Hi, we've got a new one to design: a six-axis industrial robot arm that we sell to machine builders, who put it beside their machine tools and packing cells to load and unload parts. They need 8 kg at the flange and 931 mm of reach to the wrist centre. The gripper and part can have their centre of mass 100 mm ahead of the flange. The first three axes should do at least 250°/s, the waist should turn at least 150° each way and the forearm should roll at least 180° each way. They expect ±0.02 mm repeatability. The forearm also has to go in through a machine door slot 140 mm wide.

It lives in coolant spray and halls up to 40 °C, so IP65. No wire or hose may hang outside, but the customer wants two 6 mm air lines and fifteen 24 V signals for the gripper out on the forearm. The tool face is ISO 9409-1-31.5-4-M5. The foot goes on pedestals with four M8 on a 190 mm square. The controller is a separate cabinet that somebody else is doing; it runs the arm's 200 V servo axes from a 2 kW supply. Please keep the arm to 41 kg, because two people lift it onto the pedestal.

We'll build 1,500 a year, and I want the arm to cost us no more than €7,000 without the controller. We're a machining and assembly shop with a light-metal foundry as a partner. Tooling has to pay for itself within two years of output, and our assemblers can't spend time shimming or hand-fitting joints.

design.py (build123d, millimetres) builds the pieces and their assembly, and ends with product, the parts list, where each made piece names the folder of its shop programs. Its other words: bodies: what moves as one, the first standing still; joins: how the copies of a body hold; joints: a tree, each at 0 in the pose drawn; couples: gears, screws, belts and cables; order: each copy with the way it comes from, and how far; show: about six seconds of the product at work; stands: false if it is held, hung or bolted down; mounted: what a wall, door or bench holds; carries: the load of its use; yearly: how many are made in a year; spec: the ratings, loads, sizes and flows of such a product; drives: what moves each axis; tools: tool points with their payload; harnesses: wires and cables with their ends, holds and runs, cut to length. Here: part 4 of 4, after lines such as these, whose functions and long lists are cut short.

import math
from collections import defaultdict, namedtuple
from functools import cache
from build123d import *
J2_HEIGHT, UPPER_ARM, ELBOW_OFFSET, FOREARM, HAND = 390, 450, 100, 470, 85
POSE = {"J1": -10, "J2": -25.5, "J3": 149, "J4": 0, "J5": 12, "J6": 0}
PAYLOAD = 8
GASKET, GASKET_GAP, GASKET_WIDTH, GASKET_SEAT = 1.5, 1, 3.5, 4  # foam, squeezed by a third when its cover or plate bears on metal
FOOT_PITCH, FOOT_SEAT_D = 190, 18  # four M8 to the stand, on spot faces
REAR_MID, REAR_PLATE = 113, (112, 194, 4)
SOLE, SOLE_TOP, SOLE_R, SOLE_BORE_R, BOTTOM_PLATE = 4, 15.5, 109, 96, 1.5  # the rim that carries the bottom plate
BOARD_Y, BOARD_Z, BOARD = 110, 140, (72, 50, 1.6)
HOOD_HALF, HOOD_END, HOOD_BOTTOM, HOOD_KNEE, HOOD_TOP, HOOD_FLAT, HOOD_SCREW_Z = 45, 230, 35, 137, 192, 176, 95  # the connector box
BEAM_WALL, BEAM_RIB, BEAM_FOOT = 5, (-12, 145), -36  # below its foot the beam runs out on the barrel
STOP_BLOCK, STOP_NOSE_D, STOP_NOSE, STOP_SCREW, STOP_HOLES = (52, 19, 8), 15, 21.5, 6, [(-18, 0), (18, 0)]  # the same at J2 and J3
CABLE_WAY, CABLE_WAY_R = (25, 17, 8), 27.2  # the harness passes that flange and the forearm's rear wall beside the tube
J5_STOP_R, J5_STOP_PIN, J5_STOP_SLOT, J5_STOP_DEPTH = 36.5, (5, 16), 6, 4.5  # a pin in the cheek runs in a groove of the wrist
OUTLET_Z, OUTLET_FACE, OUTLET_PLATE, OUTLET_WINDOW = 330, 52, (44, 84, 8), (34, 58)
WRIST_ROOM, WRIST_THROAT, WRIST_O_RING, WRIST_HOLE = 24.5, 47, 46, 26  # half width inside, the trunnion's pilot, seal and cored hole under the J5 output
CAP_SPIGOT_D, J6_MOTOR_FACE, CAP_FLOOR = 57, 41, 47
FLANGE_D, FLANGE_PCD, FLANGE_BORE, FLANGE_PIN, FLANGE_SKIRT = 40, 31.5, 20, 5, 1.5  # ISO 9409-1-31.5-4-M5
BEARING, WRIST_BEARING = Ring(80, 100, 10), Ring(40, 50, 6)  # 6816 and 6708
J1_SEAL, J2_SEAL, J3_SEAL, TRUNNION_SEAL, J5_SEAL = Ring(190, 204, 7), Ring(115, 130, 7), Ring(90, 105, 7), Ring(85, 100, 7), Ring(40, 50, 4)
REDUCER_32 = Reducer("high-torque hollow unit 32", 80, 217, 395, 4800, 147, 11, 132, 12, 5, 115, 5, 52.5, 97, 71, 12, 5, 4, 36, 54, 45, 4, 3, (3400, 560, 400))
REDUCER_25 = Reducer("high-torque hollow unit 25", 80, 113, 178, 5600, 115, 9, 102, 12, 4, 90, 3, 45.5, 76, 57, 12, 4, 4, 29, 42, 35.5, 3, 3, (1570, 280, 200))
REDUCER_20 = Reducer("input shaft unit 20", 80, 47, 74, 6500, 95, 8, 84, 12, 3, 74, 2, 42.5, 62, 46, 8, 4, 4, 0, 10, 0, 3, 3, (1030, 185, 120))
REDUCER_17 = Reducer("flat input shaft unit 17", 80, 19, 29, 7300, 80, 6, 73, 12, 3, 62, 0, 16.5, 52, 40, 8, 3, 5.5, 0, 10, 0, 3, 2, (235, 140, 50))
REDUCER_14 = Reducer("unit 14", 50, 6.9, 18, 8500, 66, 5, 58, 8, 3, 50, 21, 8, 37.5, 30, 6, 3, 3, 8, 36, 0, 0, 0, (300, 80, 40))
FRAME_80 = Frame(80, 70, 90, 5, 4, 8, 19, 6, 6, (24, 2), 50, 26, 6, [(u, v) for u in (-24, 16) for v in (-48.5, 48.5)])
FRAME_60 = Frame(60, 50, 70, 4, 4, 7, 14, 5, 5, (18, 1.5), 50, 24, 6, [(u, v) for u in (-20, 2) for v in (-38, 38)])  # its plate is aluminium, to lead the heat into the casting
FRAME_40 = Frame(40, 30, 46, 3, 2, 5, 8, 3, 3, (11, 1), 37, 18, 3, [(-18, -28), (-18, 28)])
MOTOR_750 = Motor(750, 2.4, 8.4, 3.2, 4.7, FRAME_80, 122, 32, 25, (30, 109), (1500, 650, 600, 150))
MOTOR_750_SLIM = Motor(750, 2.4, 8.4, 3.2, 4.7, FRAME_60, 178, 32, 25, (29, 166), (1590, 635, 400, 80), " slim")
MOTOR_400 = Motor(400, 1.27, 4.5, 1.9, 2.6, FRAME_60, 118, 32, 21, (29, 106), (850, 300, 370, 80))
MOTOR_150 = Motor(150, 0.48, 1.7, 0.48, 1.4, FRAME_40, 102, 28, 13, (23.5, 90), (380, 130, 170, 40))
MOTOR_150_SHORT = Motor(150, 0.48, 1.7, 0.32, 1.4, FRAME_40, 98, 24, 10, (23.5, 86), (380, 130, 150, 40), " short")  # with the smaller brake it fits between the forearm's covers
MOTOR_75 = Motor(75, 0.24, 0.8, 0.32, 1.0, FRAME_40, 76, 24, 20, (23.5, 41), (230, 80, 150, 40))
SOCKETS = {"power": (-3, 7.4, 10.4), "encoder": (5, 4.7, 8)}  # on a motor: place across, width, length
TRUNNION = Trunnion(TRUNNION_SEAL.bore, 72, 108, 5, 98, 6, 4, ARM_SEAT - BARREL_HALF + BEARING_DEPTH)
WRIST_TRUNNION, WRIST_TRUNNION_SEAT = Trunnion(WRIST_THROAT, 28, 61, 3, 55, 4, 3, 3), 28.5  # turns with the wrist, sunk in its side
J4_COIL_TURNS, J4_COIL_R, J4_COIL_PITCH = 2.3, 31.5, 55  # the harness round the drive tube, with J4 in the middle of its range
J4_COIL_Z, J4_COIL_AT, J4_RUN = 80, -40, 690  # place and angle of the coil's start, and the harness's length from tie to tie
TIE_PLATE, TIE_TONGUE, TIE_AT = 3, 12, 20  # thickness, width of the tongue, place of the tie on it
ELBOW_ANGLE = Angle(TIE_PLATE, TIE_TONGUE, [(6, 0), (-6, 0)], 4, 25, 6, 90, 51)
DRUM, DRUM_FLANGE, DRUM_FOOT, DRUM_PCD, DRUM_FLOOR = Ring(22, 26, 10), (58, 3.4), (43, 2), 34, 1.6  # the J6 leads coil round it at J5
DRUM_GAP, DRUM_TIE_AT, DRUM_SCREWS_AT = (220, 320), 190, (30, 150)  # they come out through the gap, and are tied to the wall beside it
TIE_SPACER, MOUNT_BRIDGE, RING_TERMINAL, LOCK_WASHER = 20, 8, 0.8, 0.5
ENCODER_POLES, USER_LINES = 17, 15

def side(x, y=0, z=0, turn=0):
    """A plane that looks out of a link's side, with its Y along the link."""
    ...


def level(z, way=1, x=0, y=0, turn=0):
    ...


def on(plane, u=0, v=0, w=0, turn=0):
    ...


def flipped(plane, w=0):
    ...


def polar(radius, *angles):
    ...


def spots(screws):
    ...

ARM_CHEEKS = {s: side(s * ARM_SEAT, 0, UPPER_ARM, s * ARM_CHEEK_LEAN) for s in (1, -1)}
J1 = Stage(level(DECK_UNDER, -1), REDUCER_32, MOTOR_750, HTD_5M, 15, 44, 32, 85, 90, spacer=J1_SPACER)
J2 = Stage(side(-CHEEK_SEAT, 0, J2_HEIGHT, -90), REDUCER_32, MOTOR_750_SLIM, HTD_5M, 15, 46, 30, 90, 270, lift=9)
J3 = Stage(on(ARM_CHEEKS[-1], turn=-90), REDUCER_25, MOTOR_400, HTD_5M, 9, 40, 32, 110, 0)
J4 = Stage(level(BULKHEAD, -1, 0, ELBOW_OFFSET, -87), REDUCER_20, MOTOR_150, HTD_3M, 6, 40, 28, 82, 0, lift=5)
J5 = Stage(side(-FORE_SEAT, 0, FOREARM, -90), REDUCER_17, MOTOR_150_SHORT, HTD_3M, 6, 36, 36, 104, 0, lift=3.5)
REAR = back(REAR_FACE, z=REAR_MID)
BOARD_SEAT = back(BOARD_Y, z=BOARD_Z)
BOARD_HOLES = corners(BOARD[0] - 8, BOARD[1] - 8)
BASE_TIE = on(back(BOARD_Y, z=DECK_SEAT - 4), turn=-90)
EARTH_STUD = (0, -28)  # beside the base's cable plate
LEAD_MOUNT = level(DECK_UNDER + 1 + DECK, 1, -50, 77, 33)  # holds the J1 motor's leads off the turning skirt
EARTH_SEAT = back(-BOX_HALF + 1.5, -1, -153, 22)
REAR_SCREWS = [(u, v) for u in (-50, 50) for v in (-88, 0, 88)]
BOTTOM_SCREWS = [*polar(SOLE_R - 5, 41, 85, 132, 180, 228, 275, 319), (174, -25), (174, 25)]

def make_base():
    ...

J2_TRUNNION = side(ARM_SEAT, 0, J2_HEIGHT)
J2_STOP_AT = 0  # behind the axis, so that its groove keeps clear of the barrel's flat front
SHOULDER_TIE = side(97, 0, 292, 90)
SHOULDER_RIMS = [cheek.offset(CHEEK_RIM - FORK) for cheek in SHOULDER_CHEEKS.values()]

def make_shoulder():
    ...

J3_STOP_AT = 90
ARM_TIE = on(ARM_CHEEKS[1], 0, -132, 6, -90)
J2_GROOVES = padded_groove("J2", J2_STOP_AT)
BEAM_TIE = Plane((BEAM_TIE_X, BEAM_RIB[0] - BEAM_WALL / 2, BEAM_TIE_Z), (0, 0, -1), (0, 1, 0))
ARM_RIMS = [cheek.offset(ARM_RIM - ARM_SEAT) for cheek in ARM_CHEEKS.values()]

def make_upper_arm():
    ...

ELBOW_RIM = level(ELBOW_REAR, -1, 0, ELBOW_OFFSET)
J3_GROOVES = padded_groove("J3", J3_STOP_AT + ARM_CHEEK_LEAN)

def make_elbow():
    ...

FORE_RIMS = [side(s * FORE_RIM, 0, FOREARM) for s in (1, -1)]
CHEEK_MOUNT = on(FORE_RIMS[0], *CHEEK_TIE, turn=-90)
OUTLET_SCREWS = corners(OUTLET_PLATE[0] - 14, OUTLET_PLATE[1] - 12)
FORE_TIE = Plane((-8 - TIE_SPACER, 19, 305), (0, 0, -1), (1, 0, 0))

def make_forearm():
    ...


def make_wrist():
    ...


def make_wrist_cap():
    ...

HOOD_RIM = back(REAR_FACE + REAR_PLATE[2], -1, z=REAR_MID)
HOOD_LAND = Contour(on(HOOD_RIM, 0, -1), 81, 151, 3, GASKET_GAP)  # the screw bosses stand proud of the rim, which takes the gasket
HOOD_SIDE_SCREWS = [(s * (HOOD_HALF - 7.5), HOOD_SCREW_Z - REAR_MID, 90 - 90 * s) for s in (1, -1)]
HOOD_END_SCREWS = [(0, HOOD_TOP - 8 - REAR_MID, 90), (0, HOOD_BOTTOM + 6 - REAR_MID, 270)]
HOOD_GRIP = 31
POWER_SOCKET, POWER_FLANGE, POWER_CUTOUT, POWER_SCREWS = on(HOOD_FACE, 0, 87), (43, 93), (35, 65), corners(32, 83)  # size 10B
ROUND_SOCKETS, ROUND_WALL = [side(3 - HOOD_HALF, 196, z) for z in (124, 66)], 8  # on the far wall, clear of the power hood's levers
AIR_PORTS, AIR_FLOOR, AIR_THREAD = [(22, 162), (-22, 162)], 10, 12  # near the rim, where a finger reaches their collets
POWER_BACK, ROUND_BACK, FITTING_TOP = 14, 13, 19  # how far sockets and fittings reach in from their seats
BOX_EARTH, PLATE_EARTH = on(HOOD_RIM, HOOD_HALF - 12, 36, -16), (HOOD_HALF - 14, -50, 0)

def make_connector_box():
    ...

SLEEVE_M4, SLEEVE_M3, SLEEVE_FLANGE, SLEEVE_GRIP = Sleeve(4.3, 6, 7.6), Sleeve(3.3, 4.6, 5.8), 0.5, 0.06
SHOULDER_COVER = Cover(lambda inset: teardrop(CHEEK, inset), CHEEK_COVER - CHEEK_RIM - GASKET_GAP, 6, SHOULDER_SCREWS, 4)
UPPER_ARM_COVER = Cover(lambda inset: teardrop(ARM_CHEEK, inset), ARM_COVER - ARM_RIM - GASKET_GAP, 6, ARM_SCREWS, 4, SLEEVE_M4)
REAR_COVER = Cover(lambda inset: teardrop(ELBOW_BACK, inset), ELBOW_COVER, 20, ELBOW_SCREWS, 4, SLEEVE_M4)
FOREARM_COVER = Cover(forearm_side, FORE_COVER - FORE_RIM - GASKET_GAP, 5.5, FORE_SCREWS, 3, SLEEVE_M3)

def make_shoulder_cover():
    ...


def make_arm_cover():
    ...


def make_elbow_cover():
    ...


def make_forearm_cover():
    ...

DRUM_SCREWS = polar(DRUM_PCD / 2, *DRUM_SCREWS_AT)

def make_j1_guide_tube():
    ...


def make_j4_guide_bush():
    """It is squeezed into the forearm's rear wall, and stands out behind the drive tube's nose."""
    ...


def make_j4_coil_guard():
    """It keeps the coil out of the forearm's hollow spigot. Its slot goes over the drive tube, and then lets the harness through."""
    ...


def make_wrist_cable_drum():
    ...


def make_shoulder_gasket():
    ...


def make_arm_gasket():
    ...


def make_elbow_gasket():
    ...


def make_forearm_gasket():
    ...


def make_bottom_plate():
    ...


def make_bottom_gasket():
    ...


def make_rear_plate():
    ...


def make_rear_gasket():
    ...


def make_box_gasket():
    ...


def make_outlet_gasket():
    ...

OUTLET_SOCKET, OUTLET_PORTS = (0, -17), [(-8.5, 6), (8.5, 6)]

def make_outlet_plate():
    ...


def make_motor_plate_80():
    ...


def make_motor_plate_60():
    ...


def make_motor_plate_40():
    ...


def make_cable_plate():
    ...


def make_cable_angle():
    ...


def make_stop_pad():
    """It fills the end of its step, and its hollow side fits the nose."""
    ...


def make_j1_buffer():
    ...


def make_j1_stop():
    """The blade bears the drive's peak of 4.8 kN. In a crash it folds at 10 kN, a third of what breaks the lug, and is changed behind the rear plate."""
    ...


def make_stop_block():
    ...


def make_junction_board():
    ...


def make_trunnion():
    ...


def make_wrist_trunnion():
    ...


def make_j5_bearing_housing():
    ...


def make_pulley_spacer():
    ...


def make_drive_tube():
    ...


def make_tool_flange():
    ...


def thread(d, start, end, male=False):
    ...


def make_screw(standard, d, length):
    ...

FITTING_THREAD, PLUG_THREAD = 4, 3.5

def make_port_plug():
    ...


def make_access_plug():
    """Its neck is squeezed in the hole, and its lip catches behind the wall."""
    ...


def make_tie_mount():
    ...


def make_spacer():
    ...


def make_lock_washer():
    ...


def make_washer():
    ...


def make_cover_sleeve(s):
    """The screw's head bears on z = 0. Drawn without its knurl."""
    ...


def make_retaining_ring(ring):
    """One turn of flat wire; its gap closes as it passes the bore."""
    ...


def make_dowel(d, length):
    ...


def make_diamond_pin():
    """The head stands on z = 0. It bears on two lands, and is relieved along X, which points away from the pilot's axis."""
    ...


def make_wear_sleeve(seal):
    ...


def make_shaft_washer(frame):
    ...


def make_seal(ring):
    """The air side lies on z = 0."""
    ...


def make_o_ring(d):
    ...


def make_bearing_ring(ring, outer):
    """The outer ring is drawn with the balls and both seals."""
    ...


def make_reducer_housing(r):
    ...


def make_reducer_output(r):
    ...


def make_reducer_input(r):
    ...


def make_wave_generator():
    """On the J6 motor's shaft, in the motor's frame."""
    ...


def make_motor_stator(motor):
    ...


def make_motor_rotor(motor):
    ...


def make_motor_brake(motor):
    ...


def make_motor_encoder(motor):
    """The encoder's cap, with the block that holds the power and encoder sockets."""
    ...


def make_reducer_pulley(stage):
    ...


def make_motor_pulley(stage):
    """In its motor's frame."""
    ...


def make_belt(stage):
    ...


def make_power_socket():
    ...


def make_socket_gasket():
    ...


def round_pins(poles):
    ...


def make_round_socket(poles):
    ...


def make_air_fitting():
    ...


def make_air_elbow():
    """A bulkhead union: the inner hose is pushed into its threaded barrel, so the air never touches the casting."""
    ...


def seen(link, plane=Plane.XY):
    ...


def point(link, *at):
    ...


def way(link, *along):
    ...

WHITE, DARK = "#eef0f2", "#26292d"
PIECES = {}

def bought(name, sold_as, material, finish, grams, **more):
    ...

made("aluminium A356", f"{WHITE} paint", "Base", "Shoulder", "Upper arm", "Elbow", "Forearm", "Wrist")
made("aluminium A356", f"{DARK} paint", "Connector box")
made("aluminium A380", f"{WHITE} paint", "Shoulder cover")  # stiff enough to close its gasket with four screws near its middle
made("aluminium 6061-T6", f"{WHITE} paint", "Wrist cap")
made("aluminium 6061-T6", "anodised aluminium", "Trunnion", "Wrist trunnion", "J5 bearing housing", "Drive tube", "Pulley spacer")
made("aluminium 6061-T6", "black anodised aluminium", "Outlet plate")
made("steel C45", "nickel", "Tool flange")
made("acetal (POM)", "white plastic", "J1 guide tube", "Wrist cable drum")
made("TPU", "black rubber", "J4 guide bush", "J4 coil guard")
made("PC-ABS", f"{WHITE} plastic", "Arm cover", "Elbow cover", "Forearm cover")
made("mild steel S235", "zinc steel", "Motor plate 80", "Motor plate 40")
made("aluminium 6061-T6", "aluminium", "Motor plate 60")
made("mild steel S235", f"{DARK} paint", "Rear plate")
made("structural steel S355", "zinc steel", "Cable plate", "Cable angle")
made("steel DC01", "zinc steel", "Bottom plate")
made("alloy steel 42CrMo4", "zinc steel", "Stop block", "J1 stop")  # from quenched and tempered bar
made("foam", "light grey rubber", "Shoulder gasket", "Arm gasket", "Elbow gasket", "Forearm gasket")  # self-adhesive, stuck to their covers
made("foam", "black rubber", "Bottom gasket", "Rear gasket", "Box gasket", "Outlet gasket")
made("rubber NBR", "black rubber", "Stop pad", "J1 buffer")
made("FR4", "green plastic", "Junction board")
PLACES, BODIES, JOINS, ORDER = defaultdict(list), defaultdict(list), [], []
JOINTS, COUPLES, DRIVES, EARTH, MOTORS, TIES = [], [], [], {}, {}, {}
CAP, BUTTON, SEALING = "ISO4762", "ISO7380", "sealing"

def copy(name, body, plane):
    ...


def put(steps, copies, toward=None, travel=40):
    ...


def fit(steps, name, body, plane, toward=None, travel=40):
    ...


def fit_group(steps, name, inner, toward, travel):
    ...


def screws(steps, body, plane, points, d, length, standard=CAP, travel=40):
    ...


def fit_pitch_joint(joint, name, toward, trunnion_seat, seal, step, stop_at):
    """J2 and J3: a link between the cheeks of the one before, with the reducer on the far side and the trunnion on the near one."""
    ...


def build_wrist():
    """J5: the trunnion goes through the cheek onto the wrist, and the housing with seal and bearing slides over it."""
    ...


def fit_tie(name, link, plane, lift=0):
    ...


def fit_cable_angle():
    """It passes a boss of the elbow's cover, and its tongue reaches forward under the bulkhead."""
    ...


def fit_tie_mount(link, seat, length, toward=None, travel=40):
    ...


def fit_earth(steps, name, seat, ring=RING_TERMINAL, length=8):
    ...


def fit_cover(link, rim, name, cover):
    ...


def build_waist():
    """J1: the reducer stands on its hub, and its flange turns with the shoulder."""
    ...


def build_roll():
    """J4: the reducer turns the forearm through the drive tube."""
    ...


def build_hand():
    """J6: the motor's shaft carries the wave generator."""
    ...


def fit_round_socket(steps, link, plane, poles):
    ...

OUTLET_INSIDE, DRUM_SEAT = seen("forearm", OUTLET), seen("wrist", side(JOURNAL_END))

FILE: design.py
def build_electrics():
    fit_tie("base", "base", BASE_TIE)
    fit_tie("shoulder", "shoulder", SHOULDER_TIE)
    fit_tie("arm", "upper arm", ARM_TIE)
    fit_cable_angle()
    fit_tie("forearm", "forearm", FORE_TIE, lift=TIE_SPACER)
    fit_tie_mount("forearm", CHEEK_MOUNT, 6)
    fit(ORDER, "Wrist cable drum", "wrist", DRUM_SEAT)
    screws(ORDER, "wrist", DRUM_SEAT.offset(DRUM_FLOOR), DRUM_SCREWS, 3, 6, BUTTON)
    fit_earth(ORDER, "base", on(BASE_TIE, *EARTH_STUD))
    fit_earth(ORDER, "stand", EARTH_SEAT, 0, 6)
    fit(ORDER, "Junction board", "base", BOARD_SEAT)
    screws(ORDER, "base", BOARD_SEAT.offset(BOARD[2]), BOARD_HOLES, 3, 6, BUTTON)

    outside = OUTLET_INSIDE.offset(OUTLET_PLATE[2])
    put(bench := [], [copy("Outlet plate", "forearm", OUTLET_INSIDE)])
    fit_round_socket(bench, "forearm", on(outside, *OUTLET_SOCKET), USER_LINES)
    bought("Port plug", "pneumatic blanking plug M5 with its sealing ring, 10 bar", "brass", "nickel", 1.4, threads=[thread(5, (0, 0, 0), (0, 0, -PLUG_THREAD), True)])
    bought("Air fitting", "push-in pneumatic fitting M5, 6 mm tube, straight, 10 bar", "brass", "nickel", 11, threads=[thread(5, (0, 0, 0), (0, 0, -FITTING_THREAD), True)])
    for at in OUTLET_PORTS:
        fit(bench, "Air fitting", "forearm", flipped(on(OUTLET_INSIDE, *at)), travel=8)
        fit(bench, "Port plug", "forearm", on(outside, *at))
    fit(ORDER, "Outlet gasket", "forearm", OUTLET_INSIDE.offset(-GASKET_GAP))
    fit_group(ORDER, "outlet", bench, outside.z_dir, 40)
    screws(ORDER, "forearm", outside.offset(-3.2), OUTLET_SCREWS, 3, 10)

    rim = REAR.offset(REAR_PLATE[2])
    put(bench := [], [copy("Connector box", "base", Plane.XY)])
    bought("Air elbow", "push-in pneumatic bulkhead union M12 x 1 with its sealing ring, swivel elbow, 6 mm tube at both ends, 10 bar", "brass", "black plastic", 24, threads=[thread(AIR_THREAD, (0, 0, 0), (0, 0, -AIR_FLOOR), True)])
    for x, y in AIR_PORTS:
        fit(bench, "Air elbow", "base", level(HOOD_BOTTOM, -1, x, y), travel=FITTING_TOP + 5)
    fit_earth(bench, "box", BOX_EARTH)
    fit(bench, bought("Socket gasket", "flange gasket for a size 10B bulkhead housing", "rubber NBR", "black rubber", 2), "base", POWER_SOCKET)
    fit(bench, bought("Power socket", "heavy-duty bulkhead socket, size 10B, 42 crimp contacts, 250 V, 10 A", "aluminium", f"{DARK} paint", 160), "base", POWER_SOCKET.offset(GASKET_GAP))
    screws(bench, "base", POWER_SOCKET.offset(GASKET_GAP + 4), POWER_SCREWS, 4, 10, SEALING)
    for socket, poles in zip(ROUND_SOCKETS, (ENCODER_POLES, USER_LINES)):
        fit_round_socket(bench, "base", socket, poles)
    fit(bench, "Box gasket", "base", HOOD_LAND.plane.offset(-GASKET_GAP))
    fit(bench, "Rear plate", "base", REAR, -rim.z_dir)
    screws(bench, "base", HOOD_RIM.offset(REAR_PLATE[2]), spots(HOOD_END_SCREWS), 4, 10, BUTTON)
    screws(bench, "base", rim.offset(HOOD_GRIP), spots(HOOD_SIDE_SCREWS), 4, 35, SEALING)
    fit_earth(bench, "plate", flipped(on(REAR, *PLATE_EARTH[:2])))
    fit(ORDER, "Rear gasket", "base", REAR.offset(-GASKET_GAP))
    fit_group(ORDER, "connector box", bench, rim.z_dir, 45)
    screws(ORDER, "base", rim, REAR_SCREWS, 4, 10, travel=90)


def close_covers():
    fit(ORDER, "Bottom gasket", "base", level(SOLE + GASKET_GAP, -1))
    fit(ORDER, "Bottom plate", "base", sole := level(SOLE, -1))
    screws(ORDER, "base", sole.offset(BOTTOM_PLATE), BOTTOM_SCREWS, 4, 8, BUTTON)
    for link, rims, name, cover in (("shoulder", SHOULDER_RIMS, "Shoulder", SHOULDER_COVER), ("upper arm", ARM_RIMS, "Arm", UPPER_ARM_COVER), ("elbow", [ELBOW_RIM], "Elbow", REAR_COVER), ("forearm", FORE_RIMS, "Forearm", FOREARM_COVER)):
        for rim in rims:
            fit_cover(link, rim, name, cover)


build_waist()
fit_pitch_joint("J2", "Upper arm", (0, 0, 1), J2_TRUNNION, J2_SEAL, J2_GROOVES[0], J2_STOP_AT)
fit_pitch_joint("J3", "Elbow", seen("upper arm").z_dir, ARM_CHEEKS[1], J3_SEAL, J3_GROOVES[0], J3_STOP_AT)
build_roll()
build_wrist()
build_hand()
build_electrics()
close_covers()

# ---- Wiring
# The controller stands in a cabinet of its own with the six servo amplifiers, the brake outputs and the stop circuit, which takes the
# amplifiers' power and the brakes' 24 V away. Its cables end at the sockets of the connector box. Rails and their ways:
#   200 V three-phase from each axis's amplifier (4.7, 4.7, 2.6, 1.4, 1.4 and 1 A): power socket, one row of pins an axis, to the motor's plug
#   24 V from each axis's brake output (0.4 A at most) and protective earth: the same row of pins and the same plug
#   the earths of the rear plate, the box and the base, each to its own stud: the leading earth contacts on the socket's frame, listed as pins 40 to 42
#   5 V, 0.7 A from the controller: 17 pole socket, fuse on the junction board, one screened cable with the data pair to each encoder
#   the encoders' screens: a pole of every plug on the way, earthed on the base through the junction board's screws
#   15 user lines (24 V, 0.5 A each) and two air hoses: from the connector box to the outlet plate on the forearm
# Every socket of the connector box has a lead of its own, fitted at the bench. With the box 130 off the base, the leads' plugs lie in the open,
# and no two are alike. Once they, the hoses and the base's earth wire are off, the box comes away and the J1 belt passes over the harness's end.
# The J1 and J4 motors, which are plugged at the bench, and the J6 motor, whose leads wear first, have leads of their own too.
# J1, J4 and J5 are crossed in greased loops, which wind up and out as the joint turns: flat in the sole, round the drive tube, and on the drum in the cheek.
# The J4 coil is drawn in straight and wound by turning the forearm, before its front end is tied. Two marks on the braid give the length between the ties.
ENCODER_AMPS, BRAKE_AMPS, HOSE_D = 0.11, 0.4, 6
LEADS = {"U": "red", "V": "white", "W": "black", "PE": "green-yellow", "BRAKE+": "orange", "BRAKE-": "blue"}


def encoder_nets(joint):
    return ["+5V", "0V", f"{joint}_MR", f"{joint}_MRR", "SHD"]


ENCODER_LINES = ["5V_IN", *(net for joint in POSE for net in encoder_nets(joint)[2:4]), "0V", "SHD"]


def wire_end(piece, by, plane, pins=()):
    places = {"pins": {str(n): list(plane.from_local_coords(at)) for n, at in enumerate(pins, 1)}} if pins else {}
    return {"on": piece, "by": by, "at": list(plane.origin), "out": list(plane.z_dir), "row": list(plane.y_dir), **places}


def inline(name, harness, by, link, at, out, row=(0, 0, 1), first="Arm"):
    """A loose pair of plugs: the half on the first harness, then the half on the other."""
    return [{"by": by, "body": link, "at": point(link, *at), "out": way(link, *(s * v for v in out)), "row": way(link, *row), "mates": f"{mate}.{name}"} for s, mate in ((1, harness), (-1, first))]


def user_wires(start, end):
    return [[f"USER{n}", f"{start}.{n}", f"{end}.{n}", "AWG26 grey PTFE flex", 0.5] for n in range(1, USER_LINES + 1)]


def motor_wires(joint, start, end):
    """start and end: the pin of each lead."""
    motor = MOTORS[joint][0]
    sizes = {lead: (26, BRAKE_AMPS) if "BRAKE" in lead else (20 if motor.amps > 3 else 22 if motor.amps > 2 else 24, motor.amps * (lead != "PE")) for lead in LEADS}
    return [[lead if lead == "PE" else f"{joint}_{lead}", a, b, f"AWG{gauge} {LEADS[lead]} PTFE flex", amps] for a, b, (lead, (gauge, amps)) in zip(start, end, sizes.items())]


def pin_row(end, row=0, count=len(LEADS)):
    return [f"{end}.{count * row + n + 1}" for n in range(count)]


def parting_pins(joint):
    """Where a motor's leads part between the box and the arm: phases and earth, then the brake."""
    plug, joints = next(item for item in PHASE_PLUGS.items() if joint in item[1])
    return pin_row(plug, joints.index(joint), 4) + pin_row("brakes", MOVING.index(joint), 2)


def lead_wires(joint):
    return motor_wires(joint, pin_row(f"{joint} power"), pin_row(f"{joint} motor"))


def motor_end(joint, socket, **more):
    _, cap, face = MOTORS[joint]
    return {**wire_end(cap, {"power": "Micro-Fit 2x3", "encoder": "JST GH 5"}[socket], on(face, SOCKETS[socket][0])), **more}


def motor_ends(joint, **more):
    return {f"{joint} motor": motor_end(joint, "power", **more), f"{joint} encoder": motor_end(joint, "encoder", **more)}


def board_end(joint):
    return {"board": "Junction board-1", "ref": joint, "keyed": "a numbered sleeve on each cable"}


def earth_end(name, out):
    screw, seat = EARTH[name]
    return {"on": screw, "by": "ring M4", "at": list(seat.origin), "out": list(out), "row": list(seat.z_dir)}


def cores(nets, amps):
    colour = lambda net: "red" if "5V" in net else {"0V": "black", "SHD": "grey"}.get(net, "blue" if net.endswith("MRR") else "white")
    return [[net, str(pin), str(pin), colour(net), amps * ("V" in net)] for pin, net in enumerate(nets, 1)]


def encoder_cable(joint, start="board", end="encoder"):
    return {"kind": "4x0.08 screened robot cable, twisted pairs, with drain wire", "d": 3, "from": f"{joint} {start}", "to": f"{joint} {end}", "cores": cores(encoder_nets(joint), ENCODER_AMPS)}


def tied(name, bundle, along=TIE_AT):
    return tied_on(*TIES[name], along, TIE_PLATE + bundle / 2)


def tied_on(piece, plane, along, height):
    return {"tie": piece, "at": list(plane.from_local_coords((along, 0, height))), "along": list(plane.x_dir)}


def breakout(link, at, along):
    return {"at": point(link, *at), "along": way(link, *along)}


def led(link, *places):
    return [point(link, *at) for at in places]


def coiled(link, plane, start, turns, radii, rise=0):
    """Eight points a turn about the plane's axis, from the angle start on; clockwise if turns is negative."""
    count = round(8 * abs(turns))
    places = [(*polar(radii[0] + (radii[1] - radii[0]) * k / count, start + 360 * turns * k / count)[0], rise * k / count) for k in range(count + 1)]
    return [list(seen(link, plane).from_local_coords(at)) for at in places]


PAIRS = {name: inline(name, *rest) for name, *rest in (
    ("J1 power", "J1 leads", "Micro-Fit 2x3", "base", (-28, 154, 104), (0, 1, 0), (0, 0, 1), "Power lead"),
    ("arm phases", "Power lead", "Micro-Fit 2x4", "base", (12, 178, 112), (0, 0, 1), (0, 1, 0)),
    ("wrist phases", "Power lead", "Micro-Fit 2x6", "base", (0, 178, 112), (0, 0, 1), (0, 1, 0)),
    ("brakes", "Power lead", "Micro-Fit 2x5", "base", (-12, 178, 112), (0, 0, 1), (0, 1, 0)),
    ("J4 power", "J4 power lead", "Micro-Fit 2x3", "elbow", (4, -24, -38), (1, 0, 0)),
    ("J4 signal", "J4 encoder lead", "JST SM 5", "elbow", (-2, -38, -28), (1, 0, 0)),
    ("J6 power", "J6 leads", "Micro-Fit 2x3", "forearm", (8, 31, 335), (0, 0, -1), (1, 0, 0)),
    ("J6 signal", "J6 leads", "JST SM 5", "forearm", (24, 26, 338), (0, 0, -1), (1, 0, 0)),
    ("user in", "Base user lead", "DF11 2x8", "base", (0, 156, 96), (0, 0, 1), (1, 0, 0)),
    ("user out", "Forearm user lead", "DF11 2x8", "forearm", (20, -26, 288), (1, 0, 0)),
)}
MOVING = list(POSE)[1:]  # the joints whose motors the arm's harness feeds
PHASE_PLUGS = {"arm phases": MOVING[:2], "wrist phases": MOVING[2:]}

BONDS = {"plate": (0, 0, 1), "box": (0, 0, -1), "base": (0, 0, 1)}  # the way that each earth wire leaves its stud
ENDS = {name: pair[0] for name, pair in PAIRS.items() if name != "J1 power"}
WIRES, CABLES = user_wires("user in", "user out"), []
for joint in MOVING:
    own_leads = f"{joint} power" in PAIRS
    ENDS.update({f"{joint} board": board_end(joint), **({} if own_leads else motor_ends(joint))})
    WIRES += motor_wires(joint, parting_pins(joint), pin_row(f"{joint} power" if own_leads else f"{joint} motor"))
    CABLES.append(encoder_cable(joint, end="signal" if own_leads else "encoder"))
for n, (port, outlet) in enumerate(zip(AIR_PORTS, OUTLET_PORTS), 1):
    ENDS[f"air {n} in"] = wire_end(f"Air elbow-{n}", "fitting", level(HOOD_BOTTOM + FITTING_TOP, 1, *port))
    ENDS[f"air {n} out"] = {**wire_end(f"Air fitting-{n}", "fitting", flipped(on(OUTLET_INSIDE, *outlet), -FITTING_TOP)), "after": "@outlet"}
    CABLES.append({"kind": "PU hose", "d": HOSE_D, "from": f"air {n} in", "to": f"air {n} out"})

HOLDS = {
    "box": breakout("base", (0, 128, 102), (0, 1, 2)),
    "fan": breakout("base", (0, 160, BOARD_Z), (0, 0, 1)),
    "base tie": tied("base", 16),
    "J2 branch": breakout("shoulder", (94, -32, 268), (2, 2, 2)),
    "shoulder tie": tied("shoulder", 15),
    "beam tie": tied_on("Upper arm-1", seen("upper arm", BEAM_TIE), TIE_AT, BEAM_WALL + 7.5),
    "arm tie": tied("arm", 14),
    "elbow tie": tied("elbow", 13, ELBOW_ANGLE.tie),
    "forearm tie": tied("forearm", 13),
}
J1_COIL = coiled("base", level(SOLE + 9), 45, -1.5, (78, 34))
J4_COIL = coiled("forearm", level(J4_COIL_Z), J4_COIL_AT, J4_COIL_TURNS, (J4_COIL_R, J4_COIL_R), J4_COIL_TURNS * J4_COIL_PITCH)
J5_COIL = coiled("forearm", side(52, 0, FOREARM), 0, 1.375, (25, 17))
DRUM_TIE = on(DRUM_SEAT, *polar(DRUM.od / 2 + 2.4, DRUM_TIE_AT)[0], turn=DRUM_TIE_AT + 90)
RUNS = [  # a loop that a joint moves lies against its cover, so it has a braid
    *[[name, 108, *led("base", (x, 172, 148), (x, 150, 140)), "box"] for name, x in (("arm phases", 14), ("wrist phases", 8), ("brakes", -12))],
    ["user in", 70, *led("base", (-2, 150, 126), (-2, 138, 122)), "box"],
    *[[f"air {n} in", 165, *led("base", (x, y + 2, 100), (x, y, 140), (x / 2, 142, 134)), "box"] for n, (x, y) in enumerate(AIR_PORTS, 1)],
    ["box", 53, "fan"],
    *[["fan", length, f"{joint} board"] for joint, length in zip(MOVING, (50, 47, 47, 50, 56))],
    ["box", 42, "base tie"],
    {"via": ["base tie", 790, *led("base", (4, 110, 34), (22, 85, 17)), *J1_COIL, *led("base", (-28, 4, 20), (-12, 9, 36), (0, 0, 65), (0, 0, 145)), *led("shoulder", (10, -12, 190), (38, -36, 220), (70, -42, 250)), "J2 branch"], "cover": "braid"},
    ["J2 branch", 61, "shoulder tie"],
    *[["J2 branch", 135, *led("shoulder", (102, 0, 268), (88, 40, 262), (74, 56, 260)), f"J2 {end}"] for end in ("motor", "encoder")],
    {"via": ["shoulder tie", 318, *led("shoulder", (98, 0, 368)), *led("upper arm", (58, 0, 2), (19, 0, 50)), "beam tie"], "cover": "braid"},
    *[["beam tie", length, f"J3 {end}"] for end, length in (("motor", 75), ("encoder", 70))],
    {"via": ["beam tie", 172, *led("upper arm", (45, 18, 226), (84, 30, 258)), "arm tie"], "cover": "braid"},
    {"via": ["arm tie", 240, *led("upper arm", (104, 8, 400), (88, 0, 446)), *led("elbow", (52, 0, -4)), "elbow tie"], "cover": "braid"},
    *[["elbow tie", length, *led("elbow", (34, -6, 50), (32, -28, 24), (30, -30, -14)), f"J4 {end}"] for end, length in (("power", 145), ("signal", 140))],
    {"via": ["elbow tie", J4_RUN, *led("elbow", (33, 24, 60), (26, 54, 74)), *J4_COIL, *led("forearm", (2, CABLE_WAY_R, 228), (0, CABLE_WAY_R, 252)), "forearm tie"], "cover": "braid"},
    *[["forearm tie", 84, f"air {n} out"] for n in (1, 2)],
    ["forearm tie", 115, *led("forearm", (10, 12, 312), (34, -4, 314), (42, -20, 294)), "user out"],
    *[["forearm tie", 85, f"J5 {end}"] for end in ("motor", "encoder")],
    *[["forearm tie", 53, f"J6 {end}"] for end in ("power", "signal")],
]
J6_CORES = cores(encoder_nets("J6"), ENCODER_AMPS)
HARNESSES = [
    {"name": "Arm", "after": "Junction board-1", "ends": ENDS, "holds": HOLDS, "runs": RUNS, "wires": WIRES, "cables": CABLES},
    {
        "name": "Power lead", "after": "Power socket-1",
        "ends": {
            "power": {**wire_end("Connector box-1", "heavy-duty 42", flipped(POWER_SOCKET, GASKET_GAP - POWER_BACK)), "drawn": "Power socket-1"},
            **{f"{name} earth": earth_end(name, out) for name, out in BONDS.items()},
            **{name: PAIRS[name][name != "J1 power"] for name in ("J1 power", *PHASE_PLUGS, "brakes")},
        },
        "runs": [
            *[["power", 115, *led("base", (x, 206, 72), (x, 196, 54), (x, 178, 64)), name] for name, x in (("arm phases", 12), ("wrist phases", 0), ("brakes", -12))],
            ["power", 180, *led("base", (-14, 204, 96), (-18, 206, 140), (-28, 184, 148), (-32, 180, 112)), "J1 power"],
            ["power", 255, *led("base", (14, 204, 96), (24, 204, 140), (26, 170, 170), (28, 132, 140), (28, 118, 112)), "base earth"],
            ["power", 115, *led("base", (16, 200, 88), (30, 176, 96), (32, 152, 118)), "box earth"],
            ["power", 140, *led("base", (-18, 198, 84), (-30, 172, 84), (-28, 140, 88), (-30, 128, 88)), "plate earth"],
        ],
        "wires": [
            *(wire for row, joint in enumerate(POSE) for wire in motor_wires(joint, pin_row("power", row), parting_pins(joint) if row else pin_row("J1 power"))),
            *(["PE", f"power.{pin}", f"{name} earth.1", "AWG18 green-yellow PTFE"] for pin, name in enumerate(BONDS, 40)),
        ],
    },
    {
        "name": "J1 leads", "after": "@J1 motor",
        "ends": {**motor_ends("J1", after="Motor plate 80-1"), **{name: {**end, "after": "Junction board-1"} for name, end in (("J1 board", board_end("J1")), ("J1 power", PAIRS["J1 power"][1]))}},
        "holds": {"J1 tie": tied_on("Tie mount-1", LEAD_MOUNT, MOUNT_BRIDGE, 8.6)},
        "runs": [
            ["J1 power", 80, "J1 tie"],
            ["J1 board", 140, *led("base", (18, 142, 118), (-12, 140, 100), (-20, 116, 98)), "J1 tie"],
            *[["J1 tie", 178, *led("base", (-78, 50, 101), (-95, 46, 125), (-92, 46, 165)), f"J1 {end}"] for end in ("motor", "encoder")],
        ],
        "wires": lead_wires("J1"), "cables": [encoder_cable("J1")],
    },
    {
        "name": "J4 power lead", "after": "@J4 motor",
        "ends": {"J4 motor": motor_end("J4", "power", after="Motor plate 40-1"), "J4 power": {**PAIRS["J4 power"][1], "after": "Junction board-1"}},
        "runs": [["J4 power", 125, *led("elbow", (-18, -22, -25), (-8, -14, 40)), "J4 motor"]], "wires": lead_wires("J4"),
    },
    {
        "name": "J4 encoder lead", "after": "@J4 motor",
        "ends": {"J4 encoder": motor_end("J4", "encoder", after="Motor plate 40-1"), "J4 signal": {**PAIRS["J4 signal"][1], "after": "Junction board-1"}},
        "runs": [["J4 signal", 130, *led("elbow", (-30, -34, -10), (-14, -22, 42)), "J4 encoder"]], "cables": [encoder_cable("J4", "signal")],
    },
    {
        "name": "J6 leads", "after": "Tie mount-2",
        "ends": {**motor_ends("J6"), **{name: {**PAIRS[name][1], "after": "Junction board-1"} for name in ("J6 power", "J6 signal")}},
        "holds": {"cheek tie": tied_on("Tie mount-2", seen("forearm", CHEEK_MOUNT), MOUNT_BRIDGE, 8.3), "wrist tie": {**tied_on("Wrist cable drum-1", DRUM_TIE, 0, DRUM_FLANGE[1] + 2.7), "after": "Junction board-1"}},
        "runs": [
            ["J6 power", 76, *led("forearm", (32, 28, 366)), "cheek tie"],
            ["J6 signal", 56, "cheek tie"],
            {"via": ["cheek tie", 278, *J5_COIL, "wrist tie"], "cover": "braid"},
            ["wrist tie", 40, *led("wrist", (52, -8, -10), (47, -2, -5)), "J6 motor"],
            ["wrist tie", 48, *led("wrist", (52, -6, -11), (47, 3, -6)), "J6 encoder"],
        ],
        "wires": [*lead_wires("J6"), *([net, f"J6 signal.{pin}", f"J6 encoder.{pin}", f"AWG28 {colour} PTFE flex", amps] for net, pin, _, colour, amps in J6_CORES[:2])],
        "cables": [{"kind": "2x0.08 screened robot cable, twisted pair, with drain wire", "d": 1.8, "from": "J6 signal", "to": "J6 encoder", "cores": J6_CORES[2:]}],
    },
    {
        "name": "Base user lead", "after": "Junction board-1",
        "ends": {"socket": wire_end("Socket 15 pole-2", "solder", flipped(ROUND_SOCKETS[1], -ROUND_BACK), round_pins(USER_LINES)), "user in": PAIRS["user in"][1]},
        "runs": [["socket", 135, *led("base", (-18, 200, 56), (0, 208, 52), (8, 190, 50), (2, 160, 54)), "user in"]], "wires": user_wires("socket", "user in"),
    },
    {
        "name": "Forearm user lead", "after": "Junction board-1",
        "ends": {"socket": wire_end("Socket 15 pole-1", "solder", flipped(on(OUTLET_INSIDE, *OUTLET_SOCKET), OUTLET_PLATE[2] - ROUND_BACK), round_pins(USER_LINES)), "user out": PAIRS["user out"][1]},
        "runs": [["socket", 58, *led("forearm", (-4, -26, 308), (-2, -24, 292)), "user out"]], "wires": user_wires("socket", "user out"),
    },
    {
        "name": "Encoder lead", "after": "Junction board-1",
        "ends": {"socket": wire_end(f"Socket {ENCODER_POLES} pole-1", "solder", flipped(ROUND_SOCKETS[0], -ROUND_BACK), round_pins(ENCODER_POLES)), "board": {"board": "Junction board-1", "ref": "J7"}},
        "runs": [["socket", 225, *led("base", (2, 202, 114), (22, 204, 88), (26, 182, 70), (24, 164, 94), (14, 166, 132), (4, 148, 156)), "board"]],
        "cables": [{"kind": "14x0.08 screened cable, twisted pairs, with drain wire", "d": 5, "from": "socket", "to": "board", "cores": cores(ENCODER_LINES, len(POSE) * ENCODER_AMPS)}],
    },
]

if __name__ == "__main__":
    def copies(name, piece):
        return [place * piece for place in PLACES[name]]

    assembly = Compound(children=[
        *copies("Base", make_base()),  # Base
        *copies("Stop block", make_stop_block()),  # Stop block
        *copies("J1 stop", make_j1_stop()),  # J1 stop
        *copies("J1 buffer", make_j1_buffer()),  # J1 buffer
        *copies("J1 guide tube", make_j1_guide_tube()),  # J1 guide tube
        *copies("Shoulder", make_shoulder()),  # Shoulder
        *copies("Motor plate 80", make_motor_plate_80()),  # Motor plate 80
        *copies("Pulley spacer", make_pulley_spacer()),  # Pulley spacer
        *copies("Upper arm", make_upper_arm()),  # Upper arm
        *copies("Stop pad", make_stop_pad()),  # Stop pad
        *copies("Trunnion", make_trunnion()),  # Trunnion
        *copies("Motor plate 60", make_motor_plate_60()),  # Motor plate 60
        *copies("Elbow", make_elbow()),  # Elbow
        *copies("J4 guide bush", make_j4_guide_bush()),  # J4 guide bush
        *copies("J4 coil guard", make_j4_coil_guard()),  # J4 coil guard
        *copies("Drive tube", make_drive_tube()),  # Drive tube
        *copies("Forearm", make_forearm()),  # Forearm
        *copies("Motor plate 40", make_motor_plate_40()),  # Motor plate 40
        *copies("Wrist", make_wrist()),  # Wrist
        *copies("Wrist trunnion", make_wrist_trunnion()),  # Wrist trunnion
        *copies("J5 bearing housing", make_j5_bearing_housing()),  # J5 bearing housing
        *copies("Wrist cap", make_wrist_cap()),  # Wrist cap
        *copies("Tool flange", make_tool_flange()),  # Tool flange
        *copies("Cable plate", make_cable_plate()),  # Cable plate
        *copies("Cable angle", make_cable_angle()),  # Cable angle
        *copies("Wrist cable drum", make_wrist_cable_drum()),  # Wrist cable drum
        *copies("Junction board", make_junction_board()),  # Junction board
        *copies("Outlet plate", make_outlet_plate()),  # Outlet plate
        *copies("Outlet gasket", make_outlet_gasket()),  # Outlet gasket
        *copies("Connector box", make_connector_box()),  # Connector box
        *copies("Box gasket", make_box_gasket()),  # Box gasket
        *copies("Rear plate", make_rear_plate()),  # Rear plate
        *copies("Rear gasket", make_rear_gasket()),  # Rear gasket
        *copies("Bottom gasket", make_bottom_gasket()),  # Bottom gasket
        *copies("Bottom plate", make_bottom_plate()),  # Bottom plate
        *copies("Shoulder gasket", make_shoulder_gasket()),  # Shoulder gasket
        *copies("Shoulder cover", make_shoulder_cover()),  # Shoulder cover
        *copies("Arm gasket", make_arm_gasket()),  # Arm gasket
        *copies("Arm cover", make_arm_cover()),  # Arm cover
        *copies("Elbow gasket", make_elbow_gasket()),  # Elbow gasket
        *copies("Elbow cover", make_elbow_cover()),  # Elbow cover
        *copies("Forearm gasket", make_forearm_gasket()),  # Forearm gasket
        *copies("Forearm cover", make_forearm_cover()),  # Forearm cover
        *copies("Motor 750 W stator", make_motor_stator(MOTOR_750)),  # Motor 750 W stator
        *copies("Motor 750 W rotor", make_motor_rotor(MOTOR_750)),  # Motor 750 W rotor
        *copies("Motor 750 W brake", make_motor_brake(MOTOR_750)),  # Motor 750 W brake
        *copies("Motor 750 W encoder", make_motor_encoder(MOTOR_750)),  # Motor 750 W encoder
        *copies("Motor 750 W slim stator", make_motor_stator(MOTOR_750_SLIM)),  # Motor 750 W slim stator
        *copies("Motor 750 W slim rotor", make_motor_rotor(MOTOR_750_SLIM)),  # Motor 750 W slim rotor
        *copies("Motor 750 W slim brake", make_motor_brake(MOTOR_750_SLIM)),  # Motor 750 W slim brake
        *copies("Motor 750 W slim encoder", make_motor_encoder(MOTOR_750_SLIM)),  # Motor 750 W slim encoder
        *copies("Motor 400 W stator", make_motor_stator(MOTOR_400)),  # Motor 400 W stator
        *copies("Motor 400 W rotor", make_motor_rotor(MOTOR_400)),  # Motor 400 W rotor
        *copies("Motor 400 W brake", make_motor_brake(MOTOR_400)),  # Motor 400 W brake
        *copies("Motor 400 W encoder", make_motor_encoder(MOTOR_400)),  # Motor 400 W encoder
        *copies("Motor 150 W stator", make_motor_stator(MOTOR_150)),  # Motor 150 W stator
        *copies("Motor 150 W rotor", make_motor_rotor(MOTOR_150)),  # Motor 150 W rotor
        *copies("Motor 150 W brake", make_motor_brake(MOTOR_150)),  # Motor 150 W brake
        *copies("Motor 150 W encoder", make_motor_encoder(MOTOR_150)),  # Motor 150 W encoder
        *copies("Motor 150 W short stator", make_motor_stator(MOTOR_150_SHORT)),  # Motor 150 W short stator
        *copies("Motor 150 W short rotor", make_motor_rotor(MOTOR_150_SHORT)),  # Motor 150 W short rotor
        *copies("Motor 150 W short brake", make_motor_brake(MOTOR_150_SHORT)),  # Motor 150 W short brake
        *copies("Motor 150 W short encoder", make_motor_encoder(MOTOR_150_SHORT)),  # Motor 150 W short encoder
        *copies("Motor 75 W stator", make_motor_stator(MOTOR_75)),  # Motor 75 W stator
        *copies("Motor 75 W rotor", make_motor_rotor(MOTOR_75)),  # Motor 75 W rotor
        *copies("Motor 75 W brake", make_motor_brake(MOTOR_75)),  # Motor 75 W brake
        *copies("Motor 75 W encoder", make_motor_encoder(MOTOR_75)),  # Motor 75 W encoder
        *copies("Reducer 32 housing", make_reducer_housing(REDUCER_32)),  # Reducer 32 housing
        *copies("Reducer 32 output", make_reducer_output(REDUCER_32)),  # Reducer 32 output
        *copies("Reducer 32 input shaft", make_reducer_input(REDUCER_32)),  # Reducer 32 input shaft
        *copies("Reducer 25 housing", make_reducer_housing(REDUCER_25)),  # Reducer 25 housing
        *copies("Reducer 25 output", make_reducer_output(REDUCER_25)),  # Reducer 25 output
        *copies("Reducer 25 input shaft", make_reducer_input(REDUCER_25)),  # Reducer 25 input shaft
        *copies("Reducer 20 housing", make_reducer_housing(REDUCER_20)),  # Reducer 20 housing
        *copies("Reducer 20 output", make_reducer_output(REDUCER_20)),  # Reducer 20 output
        *copies("Reducer 20 input shaft", make_reducer_input(REDUCER_20)),  # Reducer 20 input shaft
        *copies("Reducer 17 housing", make_reducer_housing(REDUCER_17)),  # Reducer 17 housing
        *copies("Reducer 17 output", make_reducer_output(REDUCER_17)),  # Reducer 17 output
        *copies("Reducer 17 input shaft", make_reducer_input(REDUCER_17)),  # Reducer 17 input shaft
        *copies("Reducer 14 housing", make_reducer_housing(REDUCER_14)),  # Reducer 14 housing
        *copies("Reducer 14 output", make_reducer_output(REDUCER_14)),  # Reducer 14 output
        *copies("Reducer 14 wave generator", make_wave_generator()),  # Reducer 14 wave generator
        *copies("J1 reducer pulley", make_reducer_pulley(J1)),  # J1 reducer pulley
        *copies("J1 belt", make_belt(J1)),  # J1 belt
        *copies("J1 motor pulley", make_motor_pulley(J1)),  # J1 motor pulley
        *copies("J2 reducer pulley", make_reducer_pulley(J2)),  # J2 reducer pulley
        *copies("J2 belt", make_belt(J2)),  # J2 belt
        *copies("J2 motor pulley", make_motor_pulley(J2)),  # J2 motor pulley
        *copies("J3 reducer pulley", make_reducer_pulley(J3)),  # J3 reducer pulley
        *copies("J3 belt", make_belt(J3)),  # J3 belt
        *copies("J3 motor pulley", make_motor_pulley(J3)),  # J3 motor pulley
        *copies("J4 reducer pulley", make_reducer_pulley(J4)),  # J4 reducer pulley
        *copies("J4 belt", make_belt(J4)),  # J4 belt
        *copies("J4 motor pulley", make_motor_pulley(J4)),  # J4 motor pulley
        *copies("J5 reducer pulley", make_reducer_pulley(J5)),  # J5 reducer pulley
        *copies("J5 belt", make_belt(J5)),  # J5 belt
        *copies("J5 motor pulley", make_motor_pulley(J5)),  # J5 motor pulley
        *copies("Lip seal 190", make_seal(J1_SEAL)),  # Lip seal 190
        *copies("Lip seal 85", make_seal(TRUNNION_SEAL)),  # Lip seal 85
        *copies("Lip seal 115", make_seal(J2_SEAL)),  # Lip seal 115
        *copies("Lip seal 90", make_seal(J3_SEAL)),  # Lip seal 90
        *copies("Lip seal 40", make_seal(J5_SEAL)),  # Lip seal 40
        *copies("Wear sleeve 190", make_wear_sleeve(J1_SEAL)),  # Wear sleeve 190
        *copies("Wear sleeve 85", make_wear_sleeve(TRUNNION_SEAL)),  # Wear sleeve 85
        *copies("Bearing 80 outer ring", make_bearing_ring(BEARING, True)),  # Bearing 80 outer ring
        *copies("Bearing 80 inner ring", make_bearing_ring(BEARING, False)),  # Bearing 80 inner ring
        *copies("Bearing 40 outer ring", make_bearing_ring(WRIST_BEARING, True)),  # Bearing 40 outer ring
        *copies("Bearing 40 inner ring", make_bearing_ring(WRIST_BEARING, False)),  # Bearing 40 inner ring
        *copies("Retaining ring 100", make_retaining_ring(BEARING)),  # Retaining ring 100
        *copies("Retaining ring 50", make_retaining_ring(WRIST_BEARING)),  # Retaining ring 50
        *copies("Cover sleeve M4", make_cover_sleeve(SLEEVE_M4)),  # Cover sleeve M4
        *copies("Cover sleeve M3", make_cover_sleeve(SLEEVE_M3)),  # Cover sleeve M3
        *copies("Washer", make_washer()),  # Washer
        *copies("Tie mount", make_tie_mount()),  # Tie mount
        *copies("Dowel", make_diamond_pin()),  # Dowel
        *copies("Stop pin", make_dowel(*J5_STOP_PIN)),  # Stop pin
        *copies("Access plug", make_access_plug()),  # Access plug
        *copies("Spacer", make_spacer()),  # Spacer
        *copies("Lock washer", make_lock_washer()),  # Lock washer
        *copies("Socket 15 pole", make_round_socket(USER_LINES)),  # Socket 15 pole
        *copies("Air fitting", make_air_fitting()),  # Air fitting
        *copies("Port plug", make_port_plug()),  # Port plug
        *copies("Air elbow", make_air_elbow()),  # Air elbow
        *copies("Socket gasket", make_socket_gasket()),  # Socket gasket
        *copies("Power socket", make_power_socket()),  # Power socket
        *copies("Socket 17 pole", make_round_socket(ENCODER_POLES)),  # Socket 17 pole
        *copies("Shaft washer 24", make_shaft_washer(FRAME_80)),  # Shaft washer 24
        *copies("Shaft washer 18", make_shaft_washer(FRAME_60)),  # Shaft washer 18
        *copies("Shaft washer 11", make_shaft_washer(FRAME_40)),  # Shaft washer 11
        *copies("O-ring 115", make_o_ring(REDUCER_32.body)),  # O-ring 115
        *copies("O-ring 90", make_o_ring(REDUCER_25.body)),  # O-ring 90
        *copies("O-ring 85", make_o_ring(TRUNNION.pilot)),  # O-ring 85
        *copies("O-ring 62", make_o_ring(REDUCER_17.body)),  # O-ring 62
        *copies("O-ring 57", make_o_ring(CAP_SPIGOT_D)),  # O-ring 57
        *copies("O-ring 50", make_o_ring(REDUCER_14.body)),  # O-ring 50
        *copies("O-ring 47", make_o_ring(WRIST_TRUNNION.pilot)),  # O-ring 47
        *copies("O-ring 46", make_o_ring(WRIST_O_RING)),  # O-ring 46
        *copies("O-ring 15", make_o_ring(STOP_NOSE_D)),  # O-ring 15
        *copies("Screw M3x8", make_screw(CAP, 3, 8)),  # Screw M3x8
        *copies("Screw M3x10", make_screw(CAP, 3, 10)),  # Screw M3x10
        *copies("Screw M3x12", make_screw(CAP, 3, 12)),  # Screw M3x12
        *copies("Screw M3x16", make_screw(CAP, 3, 16)),  # Screw M3x16
        *copies("Screw M4x10", make_screw(CAP, 4, 10)),  # Screw M4x10
        *copies("Screw M4x12", make_screw(CAP, 4, 12)),  # Screw M4x12
        *copies("Screw M4x14", make_screw(CAP, 4, 14)),  # Screw M4x14
        *copies("Screw M4x16", make_screw(CAP, 4, 16)),  # Screw M4x16
        *copies("Screw M4x30", make_screw(CAP, 4, 30)),  # Screw M4x30
        *copies("Screw M5x14", make_screw(CAP, 5, 14)),  # Screw M5x14
        *copies("Screw M5x16", make_screw(CAP, 5, 16)),  # Screw M5x16
        *copies("Screw M5x20", make_screw(CAP, 5, 20)),  # Screw M5x20
        *copies("Screw M8x25", make_screw(CAP, 8, 25)),  # Screw M8x25
        *copies("Sealing screw M3x8", make_screw(CAP, 3, 8)),  # Sealing screw M3x8
        *copies("Sealing screw M4x10", make_screw(CAP, 4, 10)),  # Sealing screw M4x10
        *copies("Sealing screw M4x35", make_screw(CAP, 4, 35)),  # Sealing screw M4x35
        *copies("Button screw M3x6", make_screw(BUTTON, 3, 6)),  # Button screw M3x6
        *copies("Button screw M3x8", make_screw(BUTTON, 3, 8)),  # Button screw M3x8
        *copies("Button screw M3x10", make_screw(BUTTON, 3, 10)),  # Button screw M3x10
        *copies("Button screw M4x6", make_screw(BUTTON, 4, 6)),  # Button screw M4x6
        *copies("Button screw M4x8", make_screw(BUTTON, 4, 8)),  # Button screw M4x8
        *copies("Button screw M4x10", make_screw(BUTTON, 4, 10)),  # Button screw M4x10
        *copies("Button screw M4x12", make_screw(BUTTON, 4, 12)),  # Button screw M4x12
        *copies("Button screw M4x30", make_screw(BUTTON, 4, 30)),  # Button screw M4x30
        *copies("Button screw M5x12", make_screw(BUTTON, 5, 12)),  # Button screw M5x12
        *copies("Button screw M6x14", make_screw(BUTTON, 6, 14)),  # Button screw M6x14
        *copies("Button screw M6x16", make_screw(BUTTON, 6, 16)),  # Button screw M6x16
    ])

product = {
    "name": "Six-axis industrial robot arm, 8 kg, 931 mm reach",
    "yearly": 1500,
    "pieces": PIECES,
    "bodies": BODIES,
    "joins": JOINS,
    "joints": JOINTS,
    "couples": COUPLES,
    "drives": DRIVES,
    "tools": [{"on": "Tool flange-1", "at": point("flange", 0, 0, HAND), "payload_kg": PAYLOAD}],
    "carries": [{"on": ["Tool flange-1"], "newtons": 10 * PAYLOAD}],
    "harnesses": HARNESSES,
    "order": ORDER,
    "show": [
        {"move": {"J1": -70, "J2": 70, "J3": -54, "J5": 28}, "seconds": 1.3},
        {"move": {"J1": -60, "J2": 35, "J3": -64, "J5": 73, "J6": 90}, "seconds": 0.8},
        {"move": {"J1": 20, "J2": 25, "J3": -85, "J4": 120, "J5": -70, "J6": -90}, "seconds": 1.3},
        {"move": {"J1": 105, "J2": 75, "J3": -70, "J4": 0, "J5": 39, "J6": 270}, "seconds": 1.5},
        {"move": dict.fromkeys(POSE, 0), "seconds": 1.4},
    ],
    "stands": False,
    "mounted": ["Base-1"],
    "spec": {"grams": 41000, "volts": 200, "watts": 2000, "ip": 65, "mates": [["Tool flange-1", f"PCD {FLANGE_PCD}"], ["Base-1", f"holes {FOOT_PITCH}"]]},
}
